**Background**
Our firm equips rehabilitation clinics and fits each machine to the customer's room. Patients who cannot yet walk after a stroke or spinal injury need long, even stepping practice, which tires therapists who move the legs by hand. We need a treadmill gait trainer: a powered exoskeleton that moves hips and knees while the patient's weight is partly carried over a walking belt. We sell 40 a year.

**Goals**
- Patients up to 135 kg and 1.9 m. Deck and suspension each carry 1,350 N.
- Weight relief adjustable from 15 to 65 kg while walking; the pelvis stays free to rise and fall.
- Belt speed to 3 km/h.
- Hip motion from 25° back to 40° forward, with 50 N·m continuous, 280 N·m peak and 145°/s. Knee motion from 0 to 70°, with 30 N·m, 160 N·m and 240°/s. Torques count in mid-range; at the ends of the motion a third less will do.
- Without tools, thigh length adjusts by 100 mm and hip spacing by 150 mm.
- A therapist pushes a wheelchair user onto the belt from behind; the leg drives move out of the way without power.
- Handrails for the patient, 500 N each at the grip. Seats for therapists beside the legs, 1,000 N each.

**Constraints**
- In the walking position it fits a bay of 3.6 by 2.2 m under a 2.7 m ceiling.
- It stands on finished floors that may not be drilled, and weighs at most 800 kg.
- One 230 V socket, 1,600 W.
- IEC 60601-1 applies, including earth leakage. Emergency stops are within reach of console and therapist.
- If power fails, the patient can be lowered by hand and the legs yield.
- Build cost aim: €40,000.

## Design

**What the patient and the room decide**

1. **One column beside the belt.** The floor can't be drilled, so the hoisted weight has to fall inside the machine's own feet. A jib reaches 847 mm from the column's face and drops the rope over the middle of the belt. A two-legged gantry would also do this, but its second leg would stand where a therapist works. The column bolts to a 20 mm outrigger welded under the base. Taking 1,350 N about the column's front edge, each of the four rear M12 bolts sees 1,350 × 847 / (4 × 164) = 1.7 kN. Eight levelling feet spread the weight.

2. **The legs swing away on a gate.** Lifting them overhead fails. To clear a 1.9 m patient on a 180 mm high belt, with 770 mm of leg below the hip axis, that axis would stand at 2.85 m, above the ceiling. So the orthosis hangs behind the patient on a gate hinged to the column. It opens 150° by hand. A spring-loaded taper pin takes out its play when shut, and a switch under the pin enables legs and belt.

3. **A parallelogram carries the pelvis.** The hip axis lies 1,020 mm ahead of the back post. On a vertical slide that overhang would become carriage friction at every step. Two 449 mm arms on 20 mm pins keep the frame upright instead. With the orthosis estimated at 44.5 kg, the gas spring must give 44.5 × 9.81 × 436 / 68 = 2.8 kN at walking height. It is rated at 2,450 N extended and gains force as it shortens.

**Moving a leg beside a narrow pelvis**

4. **Linear drives behind the joints.** A gearmotor on the hip axis would add at least its own 85 mm to a hinge 52 mm across its cheeks, where arms and handrails need the room. A ball screw lies in the plane between the cheeks instead. A 150 W motor turns its nut through an 18:48 toothed belt; the screw does not turn.
   - Thrust, with a tenth lost: 0.18 × 48/18 × 2π/0.004 × 0.9 = 680 N, and 3,770 N at the motor's 1 N·m peak.
   - The hip lever is 75 mm, but acts at 59 mm at full flexion: 40 N·m continuous, 222 N·m peak.
   - The knee lever is 45 mm, but acts at 33 mm when straight: 22 and 123 N·m.
   - The screw's 190 mm/s gives 145°/s and 240°/s at the full levers.

   Hips and knees share motor, belt, nut and housing; screw and guide cylinder differ, and the hip adds a belt guard. That serves the cost aim.

5. **Hinges and links.** Each hinge has two 7004 angular contact bearings back to back, preloaded by the nut of a hollow shaft that also houses the angle sensor. The 10 mm actuator pins see 3,770 / (2 × 78.5) = 24 MPa in shear. The thigh bar is 29.8 mm square 7075; the full 283 N·m at mid-range would put about 70 MPa on it at the stop groove. It slides in a 40 mm square tube and locks with an index pin every 10 mm. A right- and left-hand spindle moves both hips together.

**Carrying weight that bobs**

6. **Springs in the rope.** A winch alone gives a rigid rope, and a 65 kg counterweight would have to be accelerated at each step. The rope instead passes a moving sheave held down by two springs, and a motor spindle sets their preload. The pair's rate is estimated at 5.6 N/mm. From 40 to 270 mm of compression, halved by the sheave, that is 112 to 756 N, or 11 to 77 kg. The winch pulls 3,000 N, over twice the heaviest patient. A cord from the jib works its hand release.

7. **Belt and deck.** The motor's 5.7 N·m becomes 21 N·m at the 100 mm roller, over 400 N of pull. Friction under 1,350 N at 0.2 takes 270 N. The whole patient on the middle of one 60 × 60 × 6 deck tube makes 1,350 × 786 / 4 = 265 N·m, or 14 MPa. The deck tubes are screwed in, because they lie inside the endless belt.

8. **Rails and seats.** With the rail drawn fully out, 500 N at the grip's tip acts 722 mm beyond the guide: 120 MPa in the plain 40 × 3 rail, and about 150 MPa at the row of knob holes just behind the guide. At the inner post it acts at 1,122 mm, giving about 62 MPa beside the keyway. Pulled outward, it twists the post with 561 N·m. Only the M10 lock knob holds that, at 41 mm: 13.7 kN, or 236 MPa in shear. A seat bracket of 6 mm S355 sees about 130 MPa at its holes under 1,000 N, and about 270 MPa with the load on the pad's inner edge.

**Making forty a year**

- Base, column, jib and gate: sawn tube and laser-cut plate, welded and coated. Castings would need patterns that 40 sets a year don't repay. Bearing and latch holes are reamed after welding.
- Links, housings and lugs: milled aluminium. Shafts, sleeves and bosses: turned.
- Leg and back post covers: ABS, vacuum-formed. Ten different shells don't justify ten injection moulds. The process asks for 3° of draft and rounded edges.
- Hip belt guards, junction box and sling liners: laser-sintered PA12, without tools.
- Bought: motors, screws, bearings, gas springs, winch, inverter, medical supply, sensors, buckles, carabiners and the folding ramp.

**Getting power past three moving hinges**

Two trunk cables, for power and data, loop under the gate hinge, run through its upper tube and hang below the parallelogram to a box behind the pelvis. The four leg bridges sit there, so only four hybrid cables go on to the legs. The stops on console and pendant lie in series in two channels.

**Order of assembly**

1. Weld the base; pass rollers, deck tubes and deck through the belt.
2. Bolt on the column; fit winch, springs, supply and board through its open front, then the jib.
3. Fit the posts and hang the gate; add back post, arms and gas spring.
4. Build the four actuators, tension their belts by sliding the motors, and close the joints; wire the legs and fit their covers.
5. Slide the legs onto the pelvis rods and hang the frame on the arms.
6. Fit the console and lay the remaining cables; fit the left back post cover, jib lid, column panel, hood, ramp and harness.

For service, the column's front panel, the jib lid and each leg cover half unscrew from outside; an outer knee half also needs its thigh cuff's lever unscrewed and rod drawn out first.

**Check against the brief**

- 135 kg on deck and suspension: the deck tubes hold, at 14 of S235's 235 MPa, and so do the column's bolts, as an M12 of class 8.8 bears over 40 kN. Deck board, jib, rope, spreader and harness are still to be worked out with IEC 60601-1's safety factors; proof load to be tested.
- 1.9 m: met with shortened risers, but the tallest patient can be lifted at most 130 mm, because the spreader's bolt stands over the head and stops at 2,210 mm.
- Relief of 15 to 65 kg: to be tested, as the spring rate is an estimate.
- Free pelvis: met in travel, 217 mm down and 250 mm up. Balance to be tested; the gas spring is ordered with a progression of 1.3 to 1.4.
- Belt speed: met, 4.6 km/h at the motor's rated speed. The 300 W cap set under supply holds the heaviest patient to 300 / 270 = 1.1 m/s, or 4 km/h at most.
- Joint torques and speeds: met at the ends, by the values above. Not yet shown in mid-range, with 51 and 283 N·m at the hip and 31 and 170 N·m at the knee: the hip's peak needs losses under 11%, and the tenth is a guess. They are to be measured on a bench, with the speeds; if they are higher, a stronger motor is needed.
- Joint angles: knee met, 0 to 80°. Hip met, 30° back and 45° forward, for thighs of 420 mm and more. **Missed** at most settings below that: the cuff rod stops extension at 21 to 26°. It meets the leg plugs' guard. Plugs and guard must clear the rod at every thigh length, and further back they would meet a longer thigh's; their place is to be worked out.
- Adjustment: met, 120 mm at the thigh and 196 mm at the hips. Nothing senses the rails, so the therapist must swing them out before widening the hips. A toed-in rail set low can still meet a flexed knee cover. That can crush a hand: rails and hip spacing must be sensed, and legs and belt kept off wherever a hand could be caught. The sensors, and the settings to be barred, are to be worked out.
- Boarding: met by calculation. A ramp that fell the whole 191 mm in the 830 mm behind its crest would be steep, and a loaded chair could run back; 1 in 12 takes 191 × 12 = 2,292 mm. So the fixed ramp falls only 69 mm in its 830 mm, and ends 122 mm over the floor. For boarding, a bought folding ramp is pinned to that end: 1,800 mm long, for 270 kg, it falls 1 in 14.7. It is taken off for walking, and so isn't drawn. The post feet leave 680 mm between them; the buyer must say if any chair is wider. The gate passes the left post only with both legs strapped up and the left rail down.
- Rails and seats: met for the seats, as S355 yields at 355 MPa, and for rails pressed down, as even 304 bears 200 MPa. **Missed** for rails pulled outward: a usual 5.8 stud yields in shear at about 230 MPa, so the lock needs a thicker pin. All to be proof-tested.
- Bay and ceiling: met, 3.23 × 1.95 m and 2.43 m high, with the folding ramp taken off.
- No drilling: met. Mass: estimated at 720 kg, and at 740 kg with a folding ramp of 20 kg, to be weighed.
- Supply: not yet shown, even with the belt motor capped. At full load the 48 V side takes 48 × 19.5 = 936 W. The belt motor's full 550 W would leave 114 W of the 1,600 for losses, and at 80% efficiency that motor alone would lose 138 W. The inverter is set to cap it at 300 W, which leaves 364 W: at 80% efficiency throughout, the machine draws (936 + 300) / 0.8 = 1,545 W. That spares 3% on a guessed efficiency, so the units' real losses are to be added up; if too high, the 48 V side must be capped too. The cap covers friction's 270 × 0.83 = 225 W at 3 km/h; to be tested.
- IEC 60601-1: to be tested. The inverter's earth leakage isn't known, and is to be asked of its maker; if the whole machine leaks over 5 mA, the inverter needs an isolating transformer.
- Emergency stops: met at the console and on the right, where the pendant lies on the ledge without a holder. **Missed** on the left: the pendant is out of easy reach of a therapist there. The left seat needs a third stop in the chain, and the pendant a holder; the places of both, and the way of the stop's cable across the base, are to be worked out.
- Power failure: a hand release is fitted, but whether the worm gear then runs back, and how fast, is to be tested; if it locks, the winch needs a crank; the force to move a dead leg is to be tested. A hip's end stop absorbs only about 9 J, so the controller must trip a runaway. Should the controller itself fail, a separate circuit must brake the leg to under 9 J before the stop; its limits are to be worked out. The changes this list asks for aren't in the model that follows; all of them hold up its release.
- Cost: not costed. Shared actuators, welded frames and formed covers serve it.

design.py (build123d, millimetres) builds the pieces and their assembly, and ends with product, the parts list, where each made piece names the folder of its shop programs. Part 1 of 7:

FILE: design.py
"""Treadmill gait trainer: a driven hip and knee orthosis on a parallelogram, with body-weight support over a treadmill.

x points to the patient's back, y to the patient's right, z up. The hip axis stands over the origin.
"""

import functools
import math
from collections import defaultdict
from contextlib import contextmanager

from build123d import *


# ---------------------------------------------------------------- sizes: standard parts and fits

PITCH = {3: 0.5, 4: 0.7, 5: 0.8, 6: 1, 8: 1.25, 10: 1.5, 12: 1.75}
TAP_DRILL = {3: 2.5, 4: 3.3, 5: 4.2, 6: 5, 8: 6.8, 10: 8.5, 12: 10.2}
CLEAR = {3: 3.4, 4: 4.5, 5: 5.5, 6: 6.6, 8: 9, 10: 11, 12: 13.5}
CAP_HEAD = {3: 5.5, 4: 7, 5: 8.5, 6: 10, 8: 13, 10: 16, 12: 18}
HEX_KEY = {3: 2.5, 4: 3, 5: 4, 6: 5, 8: 6, 10: 8, 12: 10}
NUT_HEIGHT, NYLON_NUT_HEIGHT = {6: 5.2, 8: 6.8, 10: 8.4, 12: 10.8}, {6: 7, 8: 9.2, 10: 11.4}
JAM_NUT_HEIGHT = {8: 4, 12: 6}
BUTTON_HEAD = {3: 5.7, 4: 7.6, 5: 9.5, 6: 10.5, 8: 14}
BEARINGS = {6004: (20, 27, 42, 12), 6205: (25, 33.6, 52, 15), 7003: (17, 23, 35, 10), 7004: (20, 27, 42, 12)}  # bore, inner ring, outside, width
RUN, PRESS, JOURNAL = 0.06, 0.02, 0.012  # on the diameter: running play, a pressed hole's undersize, a bearing journal's oversize
BUSH_FLANGE, BUSH_OVERSIZE, DRAFT, THROUGH = 1.5, 0.06, 3, 300

# ---------------------------------------------------------------- sizes: legs
# A leg's pieces are drawn as seen from the left: x to the back, y up the link, z across it.

HIP_HEIGHT, LEG_Y, THIGH = 1158, 235, 440
POSE = {"left": (23, 16), "right": (-10, 12)}  # flexion of hip and knee
OUTWARD = {"left": 1, "right": -1}
HIP_RANGE, KNEE_RANGE = (-30, 45), (0, 80)  # with a thigh set under 420, its cuff rod meets the plug guard's buffer from 22 of extension on
THIGH_TRAVEL, SHANK_TRAVEL, WIDTH_TRAVEL = (-90, 30), (-50, 30), (-35, 63)

LEG_TUBE, LEG_TUBE_STOCK = (40, 40, 5, 0), 6  # width, height, wall, corner; the wall before the bore is broached
BAR, BAR_EDGE, HUB_RADIUS = 29.8, 0.8, 27  # hard anodised, a bar has 0.1 of play in its tube
CHEEK_IN, CHEEK = 20, 6
CHEEK_OUT = CHEEK_IN + CHEEK
THIGH_SHOULDER, THIGH_BAR_END, THIGH_THREADS = -117, -315, (-46, -76)
THIGH_TUBE, SHANK_TUBE, SHANK_BAR, SPIGOT_END = (50, 231), (-226, -60), (-330, -150), -97
THIGH_INDEX, SHANK_INDEX, INDEX_PITCH, INDEX_PIN, INDEX_LIFT = 210, -213, 10, 6, 8
GROOVE_WIDTH, GROOVE_FLOOR = 6.2, 12
TICK_WIDTH, TICK_DEPTH = 1.1, 0.3
COLLAR_LEG, COLLAR_WALL, COLLAR_LENGTH, COLLAR_SCREWS = 50, 10, 42, (-15, 15)
THIGH_COLLAR, SHANK_COLLAR = THIGH_TUBE[1] - COLLAR_LENGTH / 2, SHANK_TUBE[0] + COLLAR_LENGTH / 2

JOINT_SHAFT, SHAFT_HEAD, POT_BODY, POT_LENGTH, POT_SPINDLE = 20, 3, 13, 14, 3
PIN, BUFFER, FORK = 10, 14, 12.4
HUB_SHOULDER = 5
SHAFT_SEAT, PIN_SEAT, HUB_SEAT, NUT_SEAT = JOINT_SHAFT + 0.03, PIN - PRESS, BEARINGS[7004][2] - PRESS, BEARINGS[7003][2] - PRESS
HIP_LEVER, HIP_LEVER_ANGLE, HIP_STOP = 75, -79, 36
KNEE_LEVER, KNEE_LEVER_ANGLE = 45, 150
HIP_FORK_FLOOR, KNEE_FORK_FLOOR, KNEE_FORK_ANGLE = 1, 27.5, 120
HIP_ANCHOR, KNEE_ANCHOR = Vector(330, -36), Vector(-86, 217)  # where the actuators' rear eyes are pinned
HIP_STROKE, KNEE_STROKE, HIP_SCREW, KNEE_SCREW = 92, 58, 204, 125

UPPER_ROD, SPINDLE_AT, LOWER_ROD = Vector(318, 128), Vector(318, 75), Vector(318, -133)
GUIDE_ROD, BUSH_SPIGOT, BUSH_BODY, BUSH_CIRCLE, SPINDLE_LEAD = 16, 24, 44, 36, 4
HIP_BEAM, HIP_BEAM_Y, HIP_BEAM_SCREWS = (40, 150), 36, (52, 95, 138)
SOCKET_BAR, SOCKET_BAR_Y, SOCKET_BAR_SCREWS = (206, 276), -104, (212, 270)
LEG_SOCKETS = {"hip": (250, -10), "knee": (250, 10)}  # x, and z outward
PLUG_GUARD, PLUG_GUARD_ROOT, PLUG_GUARD_TIP, EDGE_BUFFER = 5, Vector(232, -112), Vector(240, -198), (3, 70)  # the buffer's thickness and length
KNEE_CHEEK_SCREWS = [(x, y) for x in (-10, 10) for y in (62, 176)]
HIP_CHEEK = [(-26, 26, 22), (60, 48, 200), (170, 63, 200), (288, 60, 8), (294, 152, 22), (342, 152, 22), (342, -155, 20), (296, -155, 20), (288, -112, 8), (166, -112, 5),
             (166, -92, 5), (262, -92, 14), (262, 24, 20), (140, 24, 150), (46, -2, 14), (46, -52, 24), (-46, -52, 24), (-46, -12, 14)]
KNEE_CHEEK = [(20, -22, 18), (20, 186, 3), (-30, 186, 10), (-72, 236, 16), (-104, 236, 20), (-153, 198, 14), (-153, 140, 200), (-141, 60, 200), (-116, -14, 20), (-52, -60, 30), (-16, -58, 16)]
KNEE_WINDOW = [(-21, 44, 6), (-21, 166, 14), (-138, 166, 10), (-128, 70, 100), (-117, 38, 8)]

COVER_WALL, COVER_SEAM, COVER_EDGE, COVER_OUT, COVER_IN, COVER_BOSS = 2.5, 0.5, 20, 44, 38, 54
HIP_COVER = [(-66, -97, 68), (112, -74, 18), (128, -122, 30), (322, -122, 58), (322, 70, 62), (120, 72, 700), (-66, 32, 45)]
KNEE_COVER = [(33, -80, 72), (33, 178, 40), (-48, 274, 70), (-163, 274, 80), (-163, 70, 500), (-97, -80, 87)]
HIP_BOSS, KNEE_BOSS, BOSS_RADIUS = Vector(1, -25), Vector(-34, -10), 60
KNEE_SWELL = [KNEE_COVER[0], (33, 30, 55), (-15, 84, 50), (-15, 240, 32), (-48, 274, 60), *KNEE_COVER[3:]]
KNEE_DECK, KNEE_DECK_HEIGHT = [(-60, -4, 12), (33, -4, 12), (33, 178, 40), (-19, 236, 12), (-60, 236, 12)], 37  # the floor of the hollows beside the bridge
KNEE_BRIDGE = [(-62, 108, 14), (33, 108, 11), (33, 160, 11), (-62, 160, 14)]
KNEE_CREST, KNEE_CAMBER, KNEE_SCOOP = Vector(-15, 115, 54), 1000, 38  # the swell's highest point, its radius, and that of the cut round the index pin
KNEE_BULGE = [(-108, 60, 28), (-48, 70, 28), (-68, 200, 28), (-128, 190, 28)]
KNEE_PLUG, KNEE_CABLE, KNEE_CABLE_ANGLE, KNEE_CABLE_PITCH, KNEE_GROMMET, HIP_COVER_HOLE = Vector(-89, 135), Vector(-132, 257), 128, 6, 16, Vector(296, -54)
KNEE_CROWN, KNEE_VENTS, VENT = Vector(-83, 194), (99, 104, 109, 114), (3.2, 9)  # the vents' angles round the crown; their width, and depth in each half
HIP_COVER_SEATS, KNEE_COVER_SEATS = [(205, 72), (182, -122)], [(-163, 185), (-133, 5)]
COVER_SCREW_Z, COVER_WASHER, BLOCK_SCREW, HIP_STRAP_END = 8, 1, -20, -128
HIP_CUSHION, HIP_CUSHION_AT, CUSHION_HALF, CUSHION_EDGE = (140, 138, 46), Vector(16, 19), 14, 13
HIP_STRAP, HIP_STRAP_X, HIP_STRAP_CREST, HIP_STRAP_BROW, HIP_BUCKLE = 20, -22, Vector(-COVER_IN, 84), Vector(COVER_BOSS + 2, 50), 30

THIGH_CUFF, CALF_CUFF, ANKLE_CUFF = 134, -148, -302  # heights over the knee
CUFF_ROD, CUFF_ROD_BEND, ROD_HEIGHT, ROD_BLOCK, ROD_BLOCK_SCREWS = 12, 24, 8, 22, [(0, -14), (0, 14)]
ROD_BLOCK_HALF, CUFF_CLAMP_HALF = 18, 14
ROD_SEAT, ROD_FLAT, ROD_TICK, ROD_BLOCK_SINK, COLLAR_SINK, LOCK_WASHER = 14, 5, 1, 6.2, 4.2, 1.8  # the screws end 0.8 short of the leg tubes' bores
CUFFS = {"thigh": (-30, 144, 195), "calf": (-99, 90, 195), "ankle": (-133, 60, 195)}  # rod: tip, corner, reach inward
CUFF_SIZES = {"thigh": (136, 162), "calf": (136, 142), "ankle": (120, 120)}  # across and front to back, over the band
CUFF_Z, CUFF_FLAT, CUFF_CLAMP, HOOP, HOOP_WIDTH, BAND, BAND_WIDTH = -116, 16, 12, 5, 50, 4, 72
HOOP_SCREWS, CUFF_LEVERS = [(0, -12), (0, 12)], {"thigh": 0, "calf": 60, "ankle": 180}
CUFF_BUTTON = Vector(0, 17, 5)
LOOP_WIRE, LOOP_HEEL, LOOP_BARS, LOOP_DROP = 4, 6, (11, 23), 1  # a strap's wire loop, from its screw
LIFTER_SCREWS, LIFTER_TIP, LIFTER_LEAN, LIFTER_KNOB = (-72, -88), Vector(-160, -80), 7, Vector(-89, -116)

# The actuator: z runs along the screw from the housing's front face to the rear eye, x toward the motor
BELT_CENTRES, NUT_TEETH, MOTOR_TEETH, NUT_PULLEY, MOTOR_PULLEY = 50.5, 48, 18, 45.1, 16.4  # HTD 3M, belt 204 long
BELT_TAKE_UP = (-3, 1)  # the motor slides so far in its slots
GUARD_WALL, GUARD_ROOM, GUARD_SCREW = 2, (25.5, 21), Vector(24, 0, 5)  # the room's radii round nut and motor
BALL_SCREW, SCREW_LEAD = 12, 4
HOUSING, HOUSING_HALF, HOUSING_FLOOR, BEARING_TOP, CYLINDER_FLANGE = 25, 23, 3, 23, 34
CYLINDER_CIRCLE, NUT_CIRCLE, MOTOR_CIRCLE = 43, 32, 31
PULLEY_FACE, SLEEVE_FACE, NUT_FACE = -20, -7, -26
GUIDE_BORE, CYLINDER_OVER = 18, 53  # the second: the height of its end, less the stroke
SCREW_GUIDE, SCREW_GUIDE_NECK = 8, 4
EYE_REACH, EYE_WIDTH, NEEDLE_CUP, NEEDLE_SEAT, LOAD_CELL = 18, 12, 14, 13.97, 14
REAR_EYE = CYLINDER_OVER + LOAD_CELL + JAM_NUT_HEIGHT[8] + EYE_REACH
MOTOR_BODY, MOTOR_LENGTH, ENCODER_LENGTH, MOTOR_PILOT, MOTOR_SHAFT = 40, 71, 14, 15, 6

# ---------------------------------------------------------------- sizes: pelvis frame, parallelogram and gate (x, height)

HIP = Vector(0, HIP_HEIGHT)
BACK_PLATE_X, BACK_PLATE, BACK_PLATE_HALF, BACK_PLATE_Z = 345, 10, 360, (1005, 1305)
BACK_PLATE_REAR = BACK_PLATE_X + BACK_PLATE
LUG, LUG_FRONT, UPPER_LUG_SCREWS, LOWER_LUG_SCREWS, SHAFT_COLLAR = 16, 298, (1222, 1294), (1014, 1036), 10
COLLAR_SCREW, PINCH_SCREW, LUG_SLIT = Vector(11.5, 4, SHAFT_COLLAR / 2), Vector(304.5, BACK_PLATE_Z[1]), 2.7
LUG_YS = (LUG / 2 - BACK_PLATE_HALF, 0, BACK_PLATE_HALF - LUG / 2)
FORK_HALF, SIDE_PLATE, SIDE_PLATE_SCREWS = 30, 10, (1060, 1160, 1260)
SIDE_PLATE_OUTLINE = [(BACK_PLATE_REAR, 985, 12), (440, 985, 20), (516, 1110, 40), (533, 1290, 100), (533, 1374, 5), (380, 1374, 3), (380, 1305, 4), (BACK_PLATE_REAR, 1305)]
UPRIGHT_X, UPRIGHT, UPRIGHT_Z, UPRIGHT_SCREWS = 381, 22, (1310, 1628), (1322, 1352)
UPRIGHT_HOLES, UPRIGHT_FACE_SCREWS, ACCESSORY_SCREWS = (1390, 1427, 1464), [(-17, 1369), (17, 1369)], [(468, 1327), (495, 1187)]
TOP_SPACER_Z, TOP_SPACER_SCREWS, LOCK_WHEEL = 1366, (432, 468), Vector(470, 1100)
WIDTH_WHEEL_Y, LOCK_WHEEL_Y, HANDWHEEL = BACK_PLATE_HALF + 21, 90, 92
SECTOR_RADIUS, SECTOR, SECTOR_Y, SECTOR_PLAY, SECTOR_SLOT = 124, 5, 10, 0.5, (1092, 1134)
LOCK_TIP = SECTOR_Y + SECTOR + SECTOR_PLAY - LOCK_WHEEL_Y
BACK_STEM_Z, BACK_STEM, BACK_STEM_KEY, BACK_STEM_KNOB, BACK_ROD, BACK_ROD_LENGTH = 1446, 141, 15, 126, 18, 145
BACK_PAD_X, BACK_PAD_Z, BACK_PAD, BACK_PAD_PLATE = 184, 1432, (220, 240, 84), 8
BACK_HEIGHT_TRAVEL, BACK_DEPTH_TRAVEL = (-8, 140), (-40, 20)
PELVIS_BOW, PELVIS_BOW_TIP, PELVIS_BAR_X, PELVIS_BAR_Z, PELVIS_BAR_HALF, PELVIS_POSTS = 3, 120, 235, (1250, 1282), 178, [(-100, 1266), (100, 1266)]
PELVIS_PAD, PELVIS_PAD_X, PELVIS_PAD_DROP, PELVIS_PAD_PLATE, PELVIS_TRAVEL = (160, 90, 25), 76, 16, 4, (0, 75)
PELVIS_GUIDE, PELVIS_ROD, PELVIS_ROD_Y, PELVIS_GROOVE, PELVIS_GUIDE_SCREWS = (92, 24, 30), 12, 32, 4, [(-14, 0), (14, 0)]
PELVIS_ROD_X = PELVIS_PAD_X + PELVIS_PAD[2] + PELVIS_PAD_PLATE
BOX_Y, BOX_Z, BOX_DEPTH, BOX_WALL = (-340, -50), (1186, 1276), 82, 3
LEG_BOARD, LEG_BOARD_AT, LEG_BOARD_HOLES, BOARD_POST = (250, 78), (-195, 1230), [(x, y) for x in (-120, 0, 120) for y in (-34, 34)], 8
BOX_SCREWS = [(y, z) for y in (BOX_Y[0] + 9, BOX_Y[1] - 9) for z in (BOX_Z[0] + 9, BOX_Z[1] - 9)]
TRUNK_SOCKETS = {"power": (-290, 1232), "data": (-215, 1232)}
LEG_PLUGS = {"left hip": -90, "left knee": -35, "right hip": 35, "right knee": 90}  # along the leg board's lower edge

UPPER_PIVOT, LOWER_PIVOT, ARM_LENGTH, ARM_SLOPE = Vector(954, 1248), Vector(830, 905), 449, 14
ARM_REACH = Vector(-ARM_LENGTH, 0).rotate(Axis.Z, -ARM_SLOPE)
ARM_TUBE, ARM_OVERHANG, CRANK_LENGTH, CRANK_ANGLE, UPPER_TUBE = (50, 40, 3, 5), 24, 98, 27, 398
ARM_PIN, ARM_BUSH, ARM_BOSS, ARM_BOSS_HALF, ARM_STOP, GUSSET = 20, 23, 32, 28.3, 55, 5
LIFT_RANGE = (-28, 39)
SPRING_LUG, SPRING_FOOT, GAS_TUBE = Vector(886, 1243), Vector(915, 985), 170
PARKING_STRAP_SCREWS, STRAP_HOOK, PARKED_LEG = (35, 270), 72, (-18, 62)  # PARKED_LEG: hip and knee of a leg on its strap
PARKING_REACH, PARKING_SPARE = 146, 79  # from the front screw to the buttonhole that suits every leg length, and on to the last one
PARKING_EYE = Pos(141 - PARKING_STRAP_SCREWS[1], -181) * Rot(0, 0, 125)
POST_CHEEK, BACK_POST_X, BACK_POST_TUBE, BACK_POST_Z, POST_SLEEVE = 6, 1020, (80, 60, 4, 8), (580, 1200), 18
BACK_COVER = [(870, 560, 30), (1082, 560, 30), (1082, 1212, 14), (1110, 1238, 24), (1110, 1370, 26), (870, 1370, 26), (870, 985, 20), (738, 905, 45), (870, 825, 20)]
BACK_COVER_WALL, BACK_COVER_POST, GATE_HANDLE, HANDLE_SCREWS = 3, 70, Vector(996, 1156), (-58.5, 58.5)
BACK_COVER_SEAT, BACK_COVER_DIMPLE = FORK_HALF + POST_CHEEK + BACK_COVER_POST + BACK_COVER_WALL, 2
BACK_COVER_HALF = BACK_COVER_SEAT + BACK_COVER_DIMPLE
BACK_COVER_SCREWS = [(933, 1321), (1047, 1321), (862, 903), (1047, 903), (905, 592), (1047, 592)]
GATE_TUBE, GATE_HEIGHTS, GATE_ELBOW, GATE_END, GATE_BOLTS = (40, 80, 4, 6), (645, 1140), Vector(BACK_POST_X, 230), 20, (-24, 24)
GATE_POST, GATE_POST_Z, GATE_CAP, GATE_AXLE, GATE_BUSH, GATE_KNOB_Z = (60, 60, 6, 10), (602, 1195), 12, 30, 34, 770
GATE_BRACKET, GATE_NOSE, GATE_RANGE, GATE_CABLE_HOLES, GATE_CABLE_HOLE = 15, 28, (0, 150), (140, 80), 25
GATE_STOP = (36, -45)  # the stop pin's radius, and its angle from the gate
LATCH_AT, LATCH_PIN, LATCH_TAPER, LATCH_BUSH, LATCH_LIFT, GATE_SHIM = (90, -75), 12, 10, 20, 12, 4  # LATCH_AT: radius, and angle from the gate
LATCH_LUG, LATCH_SENSOR_PLATE, LATCH_SENSOR_GAP, LATCH_SENSOR_SCREWS = 19, 4, 1, [(-17, -7), (-17, 7)]

# ---------------------------------------------------------------- sizes: treadmill

BELT_TOP, BELT, BELT_HALF, ROLLER, ROLLER_HALF, ROLLER_XS = 180, 3, 355, 100, 390, (-900, 640)
ROLLER_CROWN = (0.4, 150)  # how far the ends fall away, and half the straight middle
ROLLER_Z = BELT_TOP - BELT - ROLLER / 2
AXLE_BRACKET, DECK, DECK_FACE, DECK_X, DECK_HALF, DECK_PAD, DECK_SCREW_Y = 15, 18, 2, (-815, 580), 398, 10, 376
DECK_TOP = BELT_TOP - BELT - DECK_FACE
BEAM, BEAM_X, BEAM_Y, BEAM_Z = (150, 120, 6, 12), (-1370, 745), 483, 126
BEAM_IN, BEAM_OUT, BEAM_FOOT, BEAM_TOP = BEAM_Y - BEAM[0] / 2, BEAM_Y + BEAM[0] / 2, BEAM_Z - BEAM[1] / 2, BEAM_Z + BEAM[1] / 2
CROSS_TUBE, CROSS_XS, FRONT_CROSS_X, FOOT_XS, BEAM_CAP = (60, 60, 6, 9), (-700, -130, 440), -1330, (-1320, -300, 690), 8
BEARER, BEARER_SCREW_Y, POST_BACKING = 15, 393, 8
CROSS_Z = DECK_TOP - DECK - DECK_PAD - CROSS_TUBE[1] / 2
BELT_MOTOR, DRIVE_PULLEYS, DRIVE_BELT_Y, INVERTER = Vector(-1150, 345, BEAM_FOOT + 80), (150, 40), 375, Vector(-1150, -200, BEAM_FOOT)
FRAME_EARTH = Vector(-1125, -20)
# The belt's cables: each one's line under the right beam, its clips' bore, and its clips under the outrigger with their headings
BELT_CABLES = {"mains": (435, 14, [(540, 630, 245), (410, 480, 205)]), "control": (525, 5, [(500, 690, 215), (385, 590, 210)])}
BEAM_CLIP_XS, INVERTER_CLIP, CLIP_TAB, CLIP_WALL = (150, -200, -520, -840), (-1052, -90, 270), 7, 1.5
MOTOR_FEET, INVERTER_FEET = [(x, y) for x in (-62.5, 62.5) for y in (-50, -150)], [(0, -95), (0, 95)]  # IEC 80 B3
SKIN, LEDGE_IN, LEDGE_START, SKIRT_Z, LEDGE_SCREWS = 3, 352, -664, 70, (-300, 100, 480)
LEDGE_TOP, BASE_HALF = BEAM_TOP + SKIN, BEAM_OUT + SKIN
HOOD_TOP, HOOD_SEAM, HOOD_FRONT, HOOD_CORNER, HOOD_SCREWS, NOSE_SCREWS = 280, -1200, -1470, 90, (-1150, -780), (-1340, -1250)
HOOD_UNDER = HOOD_TOP - SKIN
HOOD_RIB_Y, HOOD_BRIDGE = 430, 60
HOOD_MIDDLE, HOOD_SIDE = [(-869, HOOD_UNDER, 4), (-771, 186)], [(-763, HOOD_UNDER, 4), (-668, 190)]
LEDGE_KNOB_X = -640
SEAT_PAD, PAD_BOARD, PAD_SKIN, PAD_SCREWS = (220, 280, 35), 12, 1, [(x, y) for x in (-70, 70) for y in (-80, 80)]
HOOD_PADS, SEAT_XS, SEAT_Y, SEAT_Z = [(-1130, -420), (-1130, 420)], {1: -630, -1: -508}, 510, 313
SEAT_SPACER, SEAT_WIDTH, SEAT_PLATE, SEAT_SCREWS, SEAT_STEPS = (80, 60, 5, 8), 190, 6, (-70, -26, 26, 70), (-48, -24, 0, 24, 48)
SEAT_BUMPER, SEAT_BUMPER_XS = 20, (-16, 16)
SEAT_BUMPER_Z = BEAM_Z + SEAT_SPACER[1] / 2 + SEAT_STEPS[-1] + SEAT_BUMPER / 2
SEAT_GUIDE_X = SEAT_WIDTH / 2 + 0.3
RAMP, RAMP_PATH, RAMP_HALF, RAMP_MAT = 5, [(645, 184), (930, 184, 10), (1760, 115)], 430, 2  # it falls 1 in 12
RAMP_PIN, RAMP_PINS = 9, ((1720,), (-300, 300))  # holes for the pins of the folding ramp that leads on to the floor
RAMP_GUSSET_YS = range(-330, 331, 110)  # a rib stands behind every other one

POST_X, POST_Y, POST_FOOT, POST_TOE, POST_SCREWS = 668, 475, 8, 135, [(x, y) for x in (-58, 58) for y in (-45, 45)]
POST, POST_WALL, POST_TOP, POST_COLLAR, INNER_POST, POST_TICK = 90, 4, 690, 25, 55, 2
RAIL_TRAVEL, RAIL_HEAD, RAIL_HEAD_Z = (-290, 100), (75, 75, 3, 9), (1008, 1096)
RAIL_ARM, RAIL_ARM_END, RAIL_ARM_TOP, RAIL_ARM_TAPER = 55, 438, 1093, 1.7  # its underside rises toward the nose by that angle
RAIL_BULKHEAD, RAIL_GUIDE, RAIL_BUSH, RAIL_STUD = 15, 400, 44, 30
RAIL, RAIL_Z, RAIL_TOE_IN, RAIL_ROLL, RAIL_CLAMP = 40, 1064, 8, 18, 275
INNER_POST_WALL, POST_SPIGOT, POST_SPRING_TOP, DRAG_ANGLE, PISTON, PISTON_SEAT = 6, 30, 780, 140, 30, 33
RAIL_STEP, POST_HOLE_ANGLE, POST_HOLE_PITCH, POST_LOCK, POST_SLOT_FLOOR = 4, 235, 30, (10, 16), 36  # each rail swings out in two steps, to parallel
POST_KEY, POST_KEYWAY, POST_KEY_SEAT = (12, 8), 24, 32.2  # the keyways' floors in post and collar, from the axis
RAIL_HOLES, RAIL_HOLE_ANGLES, RAIL_DOG = (-50, 0, 50), [k * RAIL_ROLL for k in (-3, -1, 1, 3)], 5.5
RAIL_START, RAIL_BEND, RAIL_RISE, RAIL_GRIP = 180, 955, 52, 190

# ---------------------------------------------------------------- sizes: column and weight support
# Measured from the middle of the column's face on the floor: x along the face, y into the column.

COLUMN_ANGLE, JIB_REACH, COLUMN_HALF, COLUMN_DEPTH, COLUMN_OPENING = -37.5, 847, 170, 200, 120
COLUMN = Rot(0, 0, COLUMN_ANGLE) * Pos(0, JIB_REACH)
COLUMN_WALL, COLUMN_BACK, COLUMN_FOOT, COLUMN_TOP, COLUMN_HEAD = 5, 6, 15, 2290, 12
COLUMN_BOTTOM, COLUMN_IN, WALL_Y = BEAM_FOOT + COLUMN_FOOT, COLUMN_HALF - COLUMN_WALL, COLUMN_DEPTH - COLUMN_BACK
COLUMN_BOLTS = [(x, y) for x in (-105, -65, 65, 105) for y in (36, 164)]
OUTRIGGER, OUTRIGGER_FEET = 20, [(-150, 240), (150, 240)]
GLAND, GLANDS, BASE_EARTH = 16, {"mains": (45, 100), "control": (-10, 100)}, (-48, 72)  # on the outrigger, inside the column's foot
GATE_HINGE = Vector(228, 165)
PANEL, PANEL_HALF, PANEL_Z, PANEL_SCREW_X, PANEL_SCREW_ZS = 4, 152, (90, 2144), 134, (225, 595, 1080, 1560, 2112)
BAND_Z, COVE, COVE_LEG, COVE_SHEET = (2146, 2210), 28, 38, 1.5
JIB_Z, JIB_FLOOR, JIB_TOP, JIB_NOSE, JIB_LID_SCREWS = COLUMN_TOP + COLUMN_HEAD, 8, 2427, 95, (-880, -400, 160)
JIB_PLAN = [(-COLUMN_HALF, COLUMN_DEPTH), (-COLUMN_HALF, 0, 7), (-92, -JIB_REACH - JIB_NOSE, JIB_NOSE), (92, -JIB_REACH - JIB_NOSE, JIB_NOSE), (COLUMN_HALF, 0, 7), (COLUMN_HALF, COLUMN_DEPTH)]
HORN_PLAN, HORN_HEIGHT, HORN_EYE = [(115.5, -690), (302, -517, 24), (135.5, -432)], 58, Vector(256, -523)
CORD_EYE, CORD_EYE_RISE, CORD_SAG, CORD_TAIL = Vector(-COLUMN_HALF, 22, 1390), 16, 130, 380
LAMP_PANE = [(-92, -715, 6), (92, -715, 6), (148, -45, 6), (-148, -45, 6)]
LAMP_SCREWS = [(side * x, y) for side in (1, -1) for x, y in ((80, -700), (106, -380), (133, -60))]
SHEAVE, ROPE_RADIUS, ROPE, JIB_SHEAVE_Z, FORK_AXLE, FORK_BASE = 90, 40, 5, 2374, 80, 14
SHEAVE_RIM, KEEPER, KEEPER_GAP, KEEPER_ANGLES = 38, 12, 1.5, (5, 55)  # a keeper stands a third of the rope's diameter off the rim
KEEPER_RADIUS = SHEAVE / 2 + KEEPER_GAP + KEEPER / 2
SHELF, SHELF_ZS, RELIEF_Y, RELIEF_ROD, RELIEF_ROD_X, RELIEF_PLATE = 12, (1153, 1814), 100, 30, 85, 20
RELIEF_TRAVEL, PRELOAD_TRAVEL, SPRING_FITTED, SPRING_FREE, SPRING_WIRE, SPRING_OUTER = (-65, 45), (-150, 80), 436, 556, 5.6, 52
CARRIAGE_Z = SHELF_ZS[0] + SHELF - RELIEF_TRAVEL[0]
SPRING_SEAT = 2
PRELOAD_Z = CARRIAGE_Z + RELIEF_PLATE + SPRING_FITTED + 2 * SPRING_SEAT
LIMIT_BOLT, GEARMOTOR_SCREWS, FIXED_SHEAVE = Vector(48, 0), [(x, y) for x in (-29, 29) for y in (-12, 12)], Vector(-ROPE_RADIUS, RELIEF_Y + ROPE_RADIUS)
THRUST_BEARING, ROPE_CELL, FORK_STUD, GEARMOTOR_FLANGE = (17, 30, 9), 20, 12, 6
RANGE_SENSOR_AT, SENSOR_LENGTH, TOP_SWITCH_AT = Vector(-50, -10), 55, Vector(0, -17)  # the switch: from the rope
FIXED_SHEAVE_RISE = ROPE_CELL + JAM_NUT_HEIGHT[FORK_STUD] + FORK_AXLE
SHELF_WIRES, JIB_WIRES, JIB_RELEASE, RELEASE_Z = Vector(135, 65), Vector(39, 110), Vector(39, 56), JIB_Z + 50
CASING, CASING_STOP, CASING_SEAT, WINCH_RELEASE, ADJUSTER_SEAT = 5, 20, 5, Vector(10, 55, 124), 6  # the Bowden casing and its two ends
# On the column's back wall: x along it, then height
WINCH, WINCH_SCREWS, WINCH_AXIS, WINCH_DRUM = Vector(0, 260), [(x, y) for x in (-100, 0, 100) for y in (-68, 68)], 92, 71
SUPPLY, SUPPLY_SCREWS = Vector(40, 640), [(x, y) for x in (-45, 45) for y in (-157, 157)]
CONTROL_BOARD, CONTROL_BOARD_AT, CONTROL_BOARD_HOLES = (220, 140), Vector(0, 980), [(x, y) for x in (-105, 0, 105) for y in (-65, 65)]
INLET, EARTH_STUD, BOND_STUD = Vector(-30, 390), Vector(50, 390), Vector(-48, 150)
# Cable holes in the column's sides: side, depth, height
COLUMN_PORTS = {"gate": (1, 60, 1000), "latch": (1, 76, 490), "floor": (-1, 60, 150), "console": (-1, 60, 830)}

CONSOLE_ARM, CONSOLE_ARM_LENGTH, CONSOLE_SCREWS = (40, 50, 6, 9), 400, (-420, -540)
TRAY_X, TRAY_Y, TRAY_Z, SCREEN_Y, SCREEN_TILT, STOP_BUTTON = (25, 305), (880, 1280), (915, 975), 1110, 30, Vector(250, 915)
DESK = 4
DESK_TOP = TRAY_Z[1] + DESK
PENDANT, PENDANT_TAIL, COIL, COIL_PITCH, COIL_TURNS = Vector(-380, 500, LEDGE_TOP), Vector(500, 0, 10), 14, 12, 32

SPREADER_Z, SPREADER_TUBE, SPREADER_HALF, YOKE_Y, WEB, WEB_WIDTH = 2175, (60, 50, 3, 5), 315, 282, 2, 38
PLY, WEB_PLAY = WEB + 0.1, 0.5  # from one layer of a doubled strap to the next; beside each edge in its fitting
HOIST_TRAVEL = (-75, 600)
ROPE_GUIDE, GUIDE_FLANGE, GUIDE_CIRCLE = 50, (82, 6), 66
SWAGE, TERMINAL_HEXAGON, ROPE_BUFFER = (9, 48), 6, (46, 21)  # diameters and lengths
HOIST_RATIO = round(math.pi * (WINCH_DRUM + ROPE) / 360, 3)  # mm of rope per degree of the drum
TOP_SWITCH_Z = SPREADER_Z + SPREADER_TUBE[1] / 2 + ROPE_BUFFER[1] - HOIST_TRAVEL[0] + 3
YOKE_FOOT, YOKE_WIDTH, YOKE_LOOP, YOKE_BOLT = 2010, 25, 15, 8
YOKE_TOP, YOKE_SLEEVE, YOKE_COLLAR, YOKE_WINDOW = SPREADER_Z - 12, (12, 36), (18, 8.5), (50, 36, 8)
CARABINER_X, CARABINER, CARABINER_CROWN, CARABINER_WIRE = 68, 72, 18, 8  # its length is from the middle of its crown
VEST_X, VEST_HALF, VEST_HEM, VEST_CORNER, VEST_PADDING, VEST_WELT = (-180, 68), 170, 1260, 95, 10, 9  # the padding stands past the vest's edges by the welt
VEST_RIM = [(0, 1378), (92, 1446), (253, 1416), (414, 1446), (510, 1410)]  # the way round from the breastbone, and the height there
ARM_PAD, ARM_PAD_WIDTH = (128, 378), 26
FLANK_STRAP, FLANK_STRAP_Z, FLANK_RISE, FLANK_LOOP = (178, 263, 352), 1339, 0.5, (1326, 1386)  # the strap's front end, point and rear end
ADJUSTER_Y, ADJUSTER_Z, ADJUSTER_BARS, BUCKLE_BAR = 84, 1470, (0, 16, 38), 3.8
EYE_NECK, STITCHED, RISER_STITCHED, RISER_TAIL, TWIST_START, TWIST_FOLD = 22, 60, 110, 50, 95, 52
BUCKLE_ZS = (1312, 1352)
PELVIS_BELT_FRONT, PELVIS_BELT_END, PELVIS_BELT_TAIL, PELVIS_BELT_OPEN, BUCKLE_TONGUE = -188, 172, 36, 100, 12
BELT_ANCHOR, BELT_ANCHOR_SCREWS, BELT_PAD, BELT_PAD_SHAPE = 3, (134, 160), 5, [(-88, -19, 8), (104, -19, 6), (104, 23, 6), (-88, 38, 12)]
GROIN_PATH = [(-85, 171, 1256), (-142, 171, 1157), (-118, 87, 1096), (-117, 31, 1050), (5, 30, 1047), (69, 52, 1153), (69, 52, 1316)]
LEG_BUCKLE, LEG_BUCKLE_DROP, GROIN_TAIL, GROIN_PAD = 52, 30, 130, (56, BAND)


# ---------------------------------------------------------------- materials and finishes

STEEL, SHAFT_STEEL, STAINLESS = "mild steel S235", "steel C45", "stainless steel 304"
ALU, HARD_ALU, SHEET_ALU = "aluminium 6061-T6", "aluminium 7075-T6", "aluminium 5052-H32"
HARD_STAINLESS, SPRING_STAINLESS, ACETAL = "stainless steel 420", "stainless spring steel 301", "acetal (POM)"
WHITE, CREAM, ORANGE, BLACK = "#e9e7e0 paint", "#e6dfcb paint", "#d4560f paint", "black paint"
COVER_WHITE, COVER_CREAM, BLACK_PLASTIC = "#ecebe2 plastic", "#e6dfcb plastic", "black plastic"
SILVER, BRIGHT, WEBBING, PADDING, TREAD = "aluminium", "stainless steel", "#141416 fabric", "#232328 fabric", "#38383c rubber"

X, Y, Z = Vector(1, 0, 0), Vector(0, 1, 0), Vector(0, 0, 1)
ORIGIN = Vector(0, 0, 0)
BOTH = (1, -1)

# ---------------------------------------------------------------- sketches and features


def at(point, z=Z, x=None):
    """The place at a point with its z, and if it matters its x, along the given ways."""
    z = Vector(z).normalized()
    if x is None:
        x = Y if abs(z.X) > 0.9 else X
    x = Vector(x)
    return Location(Plane(Vector(point), x - z * x.dot(z), z))


def polar(radius, degrees):
    return Vector(radius, 0).rotate(Axis.Z, degrees)


def heading(way):
    return math.degrees(math.atan2(way.Y, way.X))


def ring_of(count, diameter, start=45):
    return [polar(diameter / 2, start + k * 360 / count) for k in range(count)]


def grid(xs, ys, z=0):
    return [Vector(x, y, z) for x in xs for y in ys]


def lifted(points, z):
    return [Vector(p) + Z * z for p in points]


def rounded_path(corners, closed=True):
    """Lines and arcs through corners (x, y) or (x, y, radius)."""
    points = [Vector(c[0], c[1]) for c in corners]
    edges, ends = [], []
    for k, (corner, point) in enumerate(zip(corners, points)):
        if len(corner) < 3 or not corner[2]:
            ends.append((point, point))
            continue
        back, on = (points[k - 1] - point).normalized(), (points[(k + 1) % len(points)] - point).normalized()
        half = math.acos(back.dot(on)) / 2
        reach = corner[2] / math.tan(half)
        crown = point + (back + on).normalized() * (corner[2] / math.sin(half) - corner[2])
        ends.append((point + back * reach, point + on * reach))
        edges.append(Edge.make_three_point_arc(ends[-1][0], crown, ends[-1][1]))
    for (_, start), (end, _) in zip(ends, ends[1:] + ends[:closed]):
        if (end - start).length > 1e-6:
            edges.append(Edge.make_line(start, end))
    return Wire(edges)


def outline(*corners):
    face = Face(rounded_path(corners))
    return face if face.normal_at().Z > 0 else -face


def rectangle(x0, x1, y0, y1, radius=0):
    return outline((x0, y0, radius), (x1, y0, radius), (x1, y1, radius), (x0, y1, radius))


def centred(width, height, radius=0):
    return rectangle(-width / 2, width / 2, -height / 2, height / 2, radius)


def disc(diameter, centre=ORIGIN):
    return Face(Wire.make_circle(diameter / 2, Plane(Vector(centre))))


def hexagon(across_flats):
    return outline(*((p.X, p.Y) for p in ring_of(6, across_flats / math.cos(math.pi / 6), 0)))


def slot(start, end, width):
    start, end = Vector(start), Vector(end)
    return at((start + end) / 2, x=end - start) * centred((end - start).length + width, width, width / 2)


def curved_slot(radius, start, end, width):
    with BuildSketch(mode=Mode.PRIVATE) as sketch:
        SlotArc(Edge.make_three_point_arc(*(polar(radius, a) for a in (start, (start + end) / 2, end))), width)
    return sketch.face()


def shifted(corners, distance, closed=False):
    """Corners moved to the left of their way; their radii follow."""
    points, moved = [Vector(c[0], c[1]) for c in corners], []
    for k, (corner, point) in enumerate(zip(corners, points)):
        before, after = (point - points[k - 1]).normalized(), (points[(k + 1) % len(points)] - point).normalized()
        if not closed:
            before, after = after if k == 0 else before, before if k == len(points) - 1 else after
        point = point + Z.cross(before + after) * (distance / (1 + before.dot(after)))
        radius = corner[2] - math.copysign(1, before.cross(after).Z) * distance if len(corner) > 2 and corner[2] else 0
        moved.append((point.X, point.Y, radius))
    return moved


def strip(corners, thickness):
    """The section of a folded sheet: one face runs through the corners, the other lies to their left."""
    return outline(*corners, *reversed(shifted(corners, thickness)))


def draped(pegs, thickness):
    """The section of a strap whose middle runs taut from a point (x, y) round pegs (x, y, radius) to a point; a positive radius lies to its left."""
    centres, radii = [Vector(peg[:2]) for peg in pegs], [0, *(peg[2] for peg in pegs[1:-1]), 0]
    lefts = [heading(b - a) + math.degrees(math.acos((second - first) / (b - a).length)) for a, b, first, second in zip(centres, centres[1:], radii, radii[1:])]

    def on_face(k, angle, side):
        return centres[k] + polar(side * thickness / 2 - radii[k], angle)

    edges = [Edge.make_line(*(on_face(k, lefts[k], side) for side in BOTH)) for k in (0, -1)]
    for side in BOTH:
        edges += [Edge.make_line(on_face(k, angle, side), on_face(k + 1, angle, side)) for k, angle in enumerate(lefts)]
        for k, (before, beyond) in enumerate(zip(lefts, lefts[1:]), 1):
            turn = (beyond - before) % math.copysign(360, radii[k])
            edges.append(Edge.make_three_point_arc(*(on_face(k, before + share * turn, side) for share in (0, 0.5, 1))))
    return Face(Wire(edges))


def ribbon(creases, thickness):
    """A strap through cross lines (left end, right end), each in one plane with the next; it is folded at all but the first and the last."""
    normals = [(right - left).cross(ahead - left).normalized() for (left, right), (ahead, _) in zip(creases, creases[1:])]
    solids, start, radius = [], creases[0], 1.5 * thickness
    for crease, before, beyond in zip(creases[1:], normals, normals[1:] + normals[-1:]):
        across_it, turn, half = (crease[1] - crease[0]).normalized(), before.get_angle(beyond), before * thickness / 2
        reach, onward = radius * math.tan(math.radians(turn / 2)), before.cross(across_it)
        left, right = (q - onward * reach for q in crease)
        solids.append(Solid.extrude(Face(Wire.make_polygon([q - half for q in (*start, right, left)])), half * 2))
        if crease is not creases[-1]:
            hinge = before.cross(beyond).normalized()
            solids.append(Solid.revolve(Face(Wire.make_polygon([left - half, right - half, right + half, left + half])), turn, Axis(left + hinge.cross(onward) * radius, hinge)))
        start = [q + beyond.cross(across_it) * reach for q in crease]
    return solids


def hull(first, second, centres):
    """The taut way round circles of two radii, the first at the origin and the second along x."""
    up, far = polar(1, math.degrees(math.acos((first - second) / centres))), X * centres
    down = Vector(up.X, -up.Y)
    return Wire([Edge.make_three_point_arc(up * first, X * -first, down * first), Edge.make_line(down * first, far + down * second),
                 Edge.make_three_point_arc(far + down * second, far + X * second, far + up * second), Edge.make_line(far + up * second, up * first)])


def belt_loop(first, second, centres, thickness):
    return Face(hull(first / 2 + thickness, second / 2 + thickness, centres), [hull(first / 2, second / 2, centres)])


def pad(sketch, start, end, plane=Plane.XY, mode=Mode.ADD):
    """Extrudes a sketch between two heights over a plane."""
    extrude(plane.offset(start) * sketch, end - start, dir=plane.z_dir, mode=mode)


def pocket(sketch, start=-THROUGH, end=THROUGH, plane=Plane.XY):
    pad(sketch, start, end, plane, Mode.SUBTRACT)


def spin(*corners, mode=Mode.ADD):
    """Revolves a half section (radius, z) about z."""
    revolve(Plane.XZ * outline(*corners), Axis.Z, mode=mode)


def sleeve(outside, inside, start, end):
    spin((inside / 2, start), (outside / 2, start), (outside / 2, end), (inside / 2, end))


def box_tube(section, start, end, plane=Plane.XY):
    width, height, wall, radius = section
    pad(centred(width, height, radius), start, end, plane)
    pocket(centred(width - 2 * wall, height - 2 * wall, max(radius - wall, 0)), start, end, plane)


def mitre(z, degrees, keep):
    """Saws a bar that lies along z through that height; the cut rises with x."""
    split(bisect_by=Plane((0, 0, z), z_dir=Z.rotate(Axis.Y, -degrees)), keep=keep)


def drill(diameter, points, way, depth):
    """Holes that start at the points and run along a way."""
    with Locations(*(at(p, way) for p in points)):
        Cylinder(diameter / 2, depth, align=(Align.CENTER, Align.CENTER, Align.MIN), mode=Mode.SUBTRACT)


def holes(diameter, points):
    """Through holes along z."""
    drill(diameter, lifted(points, -THROUGH), Z, 2 * THROUGH)


def tap(size, points, way, depth):
    """Blind threads, with the core hole running on under the tap."""
    drill(size, points, way, depth)
    drill(TAP_DRILL[size], points, way, depth + 2 * PITCH[size])


def countersink(size, points, depth=None):
    """Seats for ISO 10642 heads in a face that looks along z."""
    with Locations(*points):
        CounterSinkHole(CLEAR[size] / 2, 1.12 * size, depth, counter_sink_angle=90)


def dome(corners, height, edge, inset=0):
    """A drafted body on an outline, its top edge rounded; with an inset, the room inside a wall of that thickness."""
    with BuildPart(mode=Mode.PRIVATE) as body:
        pad(outline(*shifted(corners, inset, closed=True)), 0, height - inset)
        draft(body.faces().filter_by(lambda f: abs(f.normal_at().Z) < 0.5), Plane.XY, DRAFT)
        fillet(body.faces().sort_by(Axis.Z)[-1].edges(), edge - inset)
    return body.part


# ---------------------------------------------------------------- the parts list

PIECES = {}


def listed(name, entry):
    """Enters a piece in the parts list when it is first built. Sizes passed to its function fill the braces in its name."""
    def decorate(function):
        @functools.cache
        @functools.wraps(function)
        def build(*sizes):
            shape = function(*sizes)
            shape.label = name.format(*sizes)
            PIECES[shape.label] = entry(function, sizes)
            return shape
        return build
    return decorate


def made(name, material, finish, **words):
    return listed(name, lambda function, sizes: {"folder": function.__name__.removeprefix("make_"), "material": material, "finish": finish, **words})


def bought(name, sold_as, finish=None, **words):
    if finish:
        words["finish"] = finish
    return listed(name, lambda function, sizes: {"bought": sold_as.format(*sizes), **{k: v(*sizes) if callable(v) else v for k, v in words.items()}})


def thread(male, size, start, end, pitch=None):
    return {"male": male, "d": size, "pitch": pitch or PITCH[size], "from": list(Vector(start)), "to": list(Vector(end))}


def stud(size, length):
    return [thread(True, size, ORIGIN, Z * -length)]


# ---------------------------------------------------------------- standard parts


@bought("Cap screw M{0}x{1}", "ISO4762 M{0}x{1}")
def make_cap_screw(size, length):
    with BuildPart() as p:
        spin((0, -length), (size / 2, -length), (size / 2, 0), (CAP_HEAD[size] / 2, 0), (CAP_HEAD[size] / 2, size), (0, size))
        pocket(hexagon(HEX_KEY[size]), 0.45 * size, size)
    return p.part


@bought("Button screw M{0}x{1}", "ISO7380 M{0}x{1}", BRIGHT)
def make_button_screw(size, length):
    rim = BUTTON_HEAD[size] / 2
    with BuildPart() as p:
        spin((0, -length), (size / 2, -length), (size / 2, 0), (rim, 0), (rim, 0.1 * size), (0.75 * rim, 0.38 * size), (0.45 * rim, 0.55 * size), (0, 0.55 * size))
        pocket(hexagon(0.6 * size), 0.22 * size, size)
    return p.part


@bought("Cheek screw", "button screw M5 x 12 with captive conical lock washer", BRIGHT, material="steel", threads=stud(5, 12 - LOCK_WASHER))
def make_cheek_screw():
    with BuildPart() as p:
        spin((0, LOCK_WASHER - 12), (2.5, LOCK_WASHER - 12), (2.5, 0), (5.5, 0), (5.5, LOCK_WASHER), (4.7, LOCK_WASHER), (3.6, 3.7), (2.2, 4.5), (0, 4.5))
        pocket(hexagon(3), 2.7, 5)
    return p.part


@bought("Countersunk screw M{0}x{1}", "ISO10642 M{0}x{1}")
def make_countersunk_screw(size, length):
    with BuildPart() as p:
        spin((0, -length), (size / 2, -length), (size / 2, -0.62 * size), (1.12 * size, 0), (0, 0))
        pocket(hexagon(0.6 * size), -0.44 * size, 0)
    return p.part


@bought("Hexagon bolt M{0}x{1}", "ISO4017 M{0}x{1}")
def make_hexagon_bolt(size, length):
    with BuildPart() as p:
        pad(hexagon(CAP_HEAD[size]), 0, 0.64 * size)
        pad(disc(size), -length, 0)
    return p.part


@bought("Nut M{0}", "ISO4032 M{0}")
def make_nut(size):
    with BuildPart() as p:
        pad(hexagon(CAP_HEAD[size]), 0, NUT_HEIGHT[size])
        holes(size, [ORIGIN])
    return p.part


@bought("Jam nut M{0}", "thin hexagon nut M{0}, ISO 4035", "zinc steel", material="steel", threads=lambda size: [thread(False, size, ORIGIN, Z * JAM_NUT_HEIGHT[size])])
def make_jam_nut(size):
    with BuildPart() as p:
        pad(hexagon(CAP_HEAD[size]), 0, JAM_NUT_HEIGHT[size])
        holes(size, [ORIGIN])
    return p.part


@bought("Nylon-insert nut M{0}", "ISO7040 M{0}")
def make_nylon_insert_nut(size):
    with BuildPart() as p:
        pad(hexagon(CAP_HEAD[size]), 0, NUT_HEIGHT[size])
        pad(disc(0.8 * CAP_HEAD[size]), 0, NYLON_NUT_HEIGHT[size])
        holes(size, [ORIGIN])
    return p.part

@bought("Panel nut M{0}x1", "thin hexagon panel nut M{0}x1", "nickel", material="brass", threads=lambda size: [thread(False, size, ORIGIN, Z * 4, 1)])
def make_panel_nut(size):
    with BuildPart() as p:
        pad(hexagon(size + 5), 0, 4)
        holes(size, [ORIGIN])
    return p.part


@bought("Earth stud", "earth terminal screw M4 x 8 with captive toothed lock washer", "brass", material="brass", threads=stud(4, 8))
def make_earth_stud():
    with BuildPart() as p:
        pad(disc(4), -8, 0)
        pad(disc(8), 0, 0.8)
        pad(hexagon(7), 0.8, 3.6)
    return p.part


@bought("Set screw M{0}x{1}", "ISO4026 M{0}x{1}")
def make_set_screw(size, length):
    with BuildPart() as p:
        pad(disc(size), -length, 0)
        pocket(hexagon(size / 2), -size / 2, 0)
    return p.part


@bought("Tapping screw {0}x{1}", "TAPPING {0}x{1}")
def make_tapping_screw(size, length):
    with BuildPart() as p:
        spin((0, -length), (size / 2, size - length), (size / 2, 0), (0.95 * size, 0), (0.95 * size, 0.7 * size, 0.4 * size), (0, 0.7 * size))
    return p.part


@bought("Dowel pin {0}x{1}", "hardened and ground dowel pin {0} m6 x {1}, ISO 8734, 60 HRC", "steel", material="steel")
def make_dowel_pin(diameter, length):
    with BuildPart() as p:
        pad(disc(diameter), 0, length)
        chamfer(p.edges().filter_by(GeomType.CIRCLE), diameter / 10)
    return p.part


@bought("Bearing {0} inner ring", "BEARING {0}")
def make_bearing_inner_ring(number):
    bore, race, _, width = BEARINGS[number]
    with BuildPart() as p:
        sleeve(race, bore, 0, width)
    return p.part


@bought("Bearing {0} outer ring", "BEARING {0}")
def make_bearing_outer_ring(number):
    _, race, outside, width = BEARINGS[number]
    with BuildPart() as p:
        sleeve(outside, race + RUN, 0, width)
    return p.part


@bought("Lock nut M{0}x1", "slotted self-locking bearing nut M{0}x1", "steel", material="steel", threads=lambda size, outside, height: [thread(False, size, ORIGIN, Z * height, 1)])
def make_lock_nut(size, outside, height):
    with BuildPart() as p:
        sleeve(outside, size, 0, height)
        with PolarLocations(outside / 2, 4):
            Box(4, 4, 3 * height, mode=Mode.SUBTRACT)
    return p.part


@bought("Flanged bush {0}x{1}x{2}", "polymer flanged plain bearing {0} x {1} x {2}", "dark grey plastic", material=ACETAL)
def make_flanged_bush(bore, outside, length):
    with BuildPart() as p:
        sleeve(outside + BUSH_OVERSIZE, bore + RUN, -length, 0)
        sleeve(bore + 10, bore + RUN, 0, BUSH_FLANGE)
    return p.part


@bought("Standoff M{0}x{1}", "hexagon spacer M{0} x {1}, male and female", "zinc steel", material="steel",
        threads=lambda size, length: [*stud(size, 6), thread(False, size, Z * length, Z * (length - 2.4 * size))])
def make_standoff(size, length):
    with BuildPart() as p:
        pad(hexagon(CAP_HEAD[size]), 0, length)
        pad(disc(size), -6, 0)
        drill(size, [Z * length], -Z, 2.4 * size)
    return p.part


@bought("Spacer {1}x{2}", "round aluminium spacer {0} x {1} x {2}, deburred", SILVER, material="aluminium")
def make_spacer(bore, outside, length):
    with BuildPart() as p:
        sleeve(outside, bore, 0, length)
        chamfer(p.edges().filter_by(GeomType.CIRCLE).group_by(SortBy.RADIUS)[-1], 0.5)
    return p.part


@bought("Clamp lever M6x{0}", "adjustable clamping lever M6 x {0}, brass tip", BLACK_PLASTIC, material="steel", grams=35, threads=lambda length: stud(6, length))
def make_clamp_lever(length):
    with BuildPart() as p:
        spin((0, -length), (3, -length), (3, 0), (6, 0), (7.5, 6), (7.5, 19, 3), (0, 19))
        pad(outline((0, 9), (20, 13), (42, 18, 2), (42, 24, 2), (20, 21), (0, 17)), -4.5, 4.5, Plane.XZ)
    return p.part


@bought("Clamp knob M{0}x{1}", "fluted knob with stud M{0} x {1}", BLACK_PLASTIC, material="steel", grams=20, threads=stud)
def make_clamp_knob(size, length):
    with BuildPart() as p:
        spin((0, -length), (size / 2, -length), (size / 2, 0), (8, 0), (8, 6), (13, 7), (13, 19, 3), (0, 19))
        drill(5, lifted(ring_of(8, 29), 5), Z, 15)
    return p.part


def wing_knob(size, length):
    spin((0, -length), (size / 2, -length), (size / 2, 0), (10, 0), (13, 24, 3), (0, 24))
    for tip in ring_of(3, 60, 0):
        pad(slot(ORIGIN, tip, 10), 11, 21)


@bought("Wing knob M{0}x{1}", "three-wing knob with stud M{0} x {1}", BLACK_PLASTIC, material="steel", grams=45, threads=stud)
def make_wing_knob(size, length):
    with BuildPart() as p:
        wing_knob(size, length)
    return p.part


@bought("Tie mount {0}", "self-adhesive cable tie mount {0} x {0}", "white plastic", material="PA6")
def make_tie_mount(size):
    with BuildPart() as p:
        pad(centred(size, size, 1), 0, 1)
        pad(centred(8, 6), 0, TIE_MOUNT)
        pocket(centred(4.5, 6), 1, 2.4)
    return p.part


@bought("Grommet {0}x{2}", "rubber grommet, bore {0}, hole {1}, wall {2}", "black rubber", material="rubber")
def make_grommet(bore, hole, wall):
    with BuildPart() as p:
        spin((bore / 2, 2), (bore / 2, -wall - 2), (hole / 2 + 1, -wall - 2), (hole / 2 + 1, -wall), (hole / 2, -wall), (hole / 2, 0), (hole / 2 + 4, 0), (hole / 2 + 4, 2))
    return p.part


@bought("Cable gland {0}", "cable gland M16x1.5 with strain relief, tightened on a {0} mm cable", "nickel", material="brass", threads=[thread(True, GLAND, ORIGIN, Z * -10, 1.5)])
def make_cable_gland(bore):
    with BuildPart() as p:
        spin((5, -10), (GLAND / 2, -10), (GLAND / 2, 21, 3), (bore / 2, 21), (bore / 2, 10), (5, 8))
        for start, end in ((0, 3), (7, 17)):
            pad(hexagon(20) - disc(GLAND), start, end)
    return p.part


@bought("Cable clip {0}", "rubber-lined steel P-clip for {0} mm, hole for M4", "zinc steel", material="steel")
def make_cable_clip(bore):
    middle = (0, bore / 2 + CLIP_WALL)
    with BuildPart() as p:
        pad(disc(bore + 1.9 * CLIP_WALL, middle), -6, 6, Plane.YZ)
        pad(rectangle(-6, 6, -bore / 2 - CLIP_TAB - 6, 0), 0, CLIP_WALL)
        pocket(disc(bore + 0.1, middle), plane=Plane.YZ)
        holes(CLEAR[4], [(0, -bore / 2 - CLIP_TAB)])
    return p.part


# ---------------------------------------------------------------- actuator

LEG_MOTOR = "brushed DC servo motor 40 mm, 48 V 150 W, 0.18 Nm at 3 A rated, 1 Nm at 16.6 A peak, 7580 rpm, with encoder and suppression"
BALL_SCREW_SET = "ball screw 12 x 4 with flanged nut and wipers, ends machined"
NUT_BEARING = "angular contact ball bearing 7003 2RS, 17 x 35 x 10"
JOINT_BEARING = "angular contact ball bearing 7004 B 2RS, 20 x 42 x 12, 40 degrees"
POTENTIOMETER = "conductive plastic potentiometer 13 mm, 5 kohm"
INDEX_PLUNGER = "spring-loaded index plunger M12, pin 6"


MOTOR_SCREWS, PULLEY_SCREW = ring_of(4, MOTOR_CIRCLE, 0), polar(1, 45)  # the pulley's set screw is reached between two of the motor's


@made("Nut housing", ALU, SILVER)
def make_nut_housing():
    """The motor is drawn outward in its slots until the belt is taut, and then screwed fast."""
    slack, taut = (X * (BELT_CENTRES + shift) for shift in BELT_TAKE_UP)
    far = taut.X + HOUSING_HALF
    with BuildPart() as p:
        pad(outline((-HOUSING_HALF, -HOUSING_HALF, 8), (far, -HOUSING_HALF, HOUSING_HALF), (far, HOUSING_HALF, HOUSING_HALF), (-HOUSING_HALF, HOUSING_HALF, 8)), 0, HOUSING)
        pocket(disc(NUT_SEAT), HOUSING_FLOOR, HOUSING)
        pocket(slot(slack, taut, MOTOR_BODY + 1), HOUSING_FLOOR, HOUSING)
        holes(30, [ORIGIN])
        pocket(slot(slack, taut, MOTOR_PILOT + 0.1))
        for sketch in motor_slots():
            pocket(sketch)
        tap(4, lifted(ring_of(4, CYLINDER_CIRCLE), HOUSING), -Z, 9)
        for side in BOTH:
            tap(3, [GUARD_SCREW + Y * side * HOUSING_HALF], Y * -side, 6.5)
    return p.part


def motor_slots():
    return [slot(*(q + X * (BELT_CENTRES + shift) for shift in BELT_TAKE_UP), CLEAR[3]) for q in MOTOR_SCREWS]


@made("Belt guard", "PA12", BLACK_PLASTIC)
def make_belt_guard():
    """Shuts in a hip drive's pulleys, belt and ball nut; only the screw, which doesn't turn, comes out of it."""
    with BuildPart() as p:
        for wall, mode in ((GUARD_WALL, Mode.ADD), (0, Mode.SUBTRACT)):
            lid, nose = PULLEY_FACE - 3 - wall, NUT_FACE - 7 - wall
            pad(Face(hull(GUARD_ROOM[0] + wall, GUARD_ROOM[1] + wall, BELT_CENTRES)), lid, 0, mode=mode)
            spin((0, lid), (21.5 + wall, lid), (21.5 + wall, nose + 3.5, 2.5 + wall), (11.5, nose), (0, nose), mode=mode)
        holes(BALL_SCREW + 1, [ORIGIN])
        for side in BOTH:
            pad(rectangle(GUARD_SCREW.X - 8, GUARD_SCREW.X + 8, -10, 10, 3), *sorted((side * HOUSING_HALF, side * (HOUSING_HALF + 2.5))), Plane.XZ)
        drill(CLEAR[3], [GUARD_SCREW - Y * 30], Y, 60)
    return p.part


@made("Nut sleeve", SHAFT_STEEL, "blackened steel")
def make_nut_sleeve():
    journal = BEARINGS[7003][0] / 2
    with BuildPart() as p:
        spin((6.5, -4), (12.05, -4), (12.05, SLEEVE_FACE), (19.5, SLEEVE_FACE), (19.5, -1), (11, -1), (11, HOUSING_FLOOR), (journal + JOURNAL / 2, HOUSING_FLOOR),
             (journal + JOURNAL / 2, BEARING_TOP - 2), (journal, BEARING_TOP - 1), (journal, BEARING_TOP + 5.3), (journal - 0.7, BEARING_TOP + 6), (6.5, BEARING_TOP + 6))
        holes(3, ring_of(4, NUT_CIRCLE))
    return p.part


def guide_cylinder(stroke):
    end, spigot = stroke + CYLINDER_OVER, BEARINGS[7003][2] / 2 - 0.04
    with BuildPart() as p:
        spin((15, BEARING_TOP), (spigot - 0.4, BEARING_TOP), (spigot, BEARING_TOP + 0.4), (spigot, HOUSING), (26, HOUSING), (26, CYLINDER_FLANGE), (12, CYLINDER_FLANGE, 2),
             (12, end - 0.5), (11.5, end), (4, end), (4, end - 10), (GUIDE_BORE / 2, end - 10), (GUIDE_BORE / 2, 30), (15, 30))
        holes(CLEAR[4], ring_of(4, CYLINDER_CIRCLE))
    return p.part


@made("Hip guide cylinder", ALU, SILVER)
def make_hip_guide_cylinder():
    return guide_cylinder(HIP_STROKE)


@made("Knee guide cylinder", ALU, SILVER)
def make_knee_guide_cylinder():
    return guide_cylinder(KNEE_STROKE)
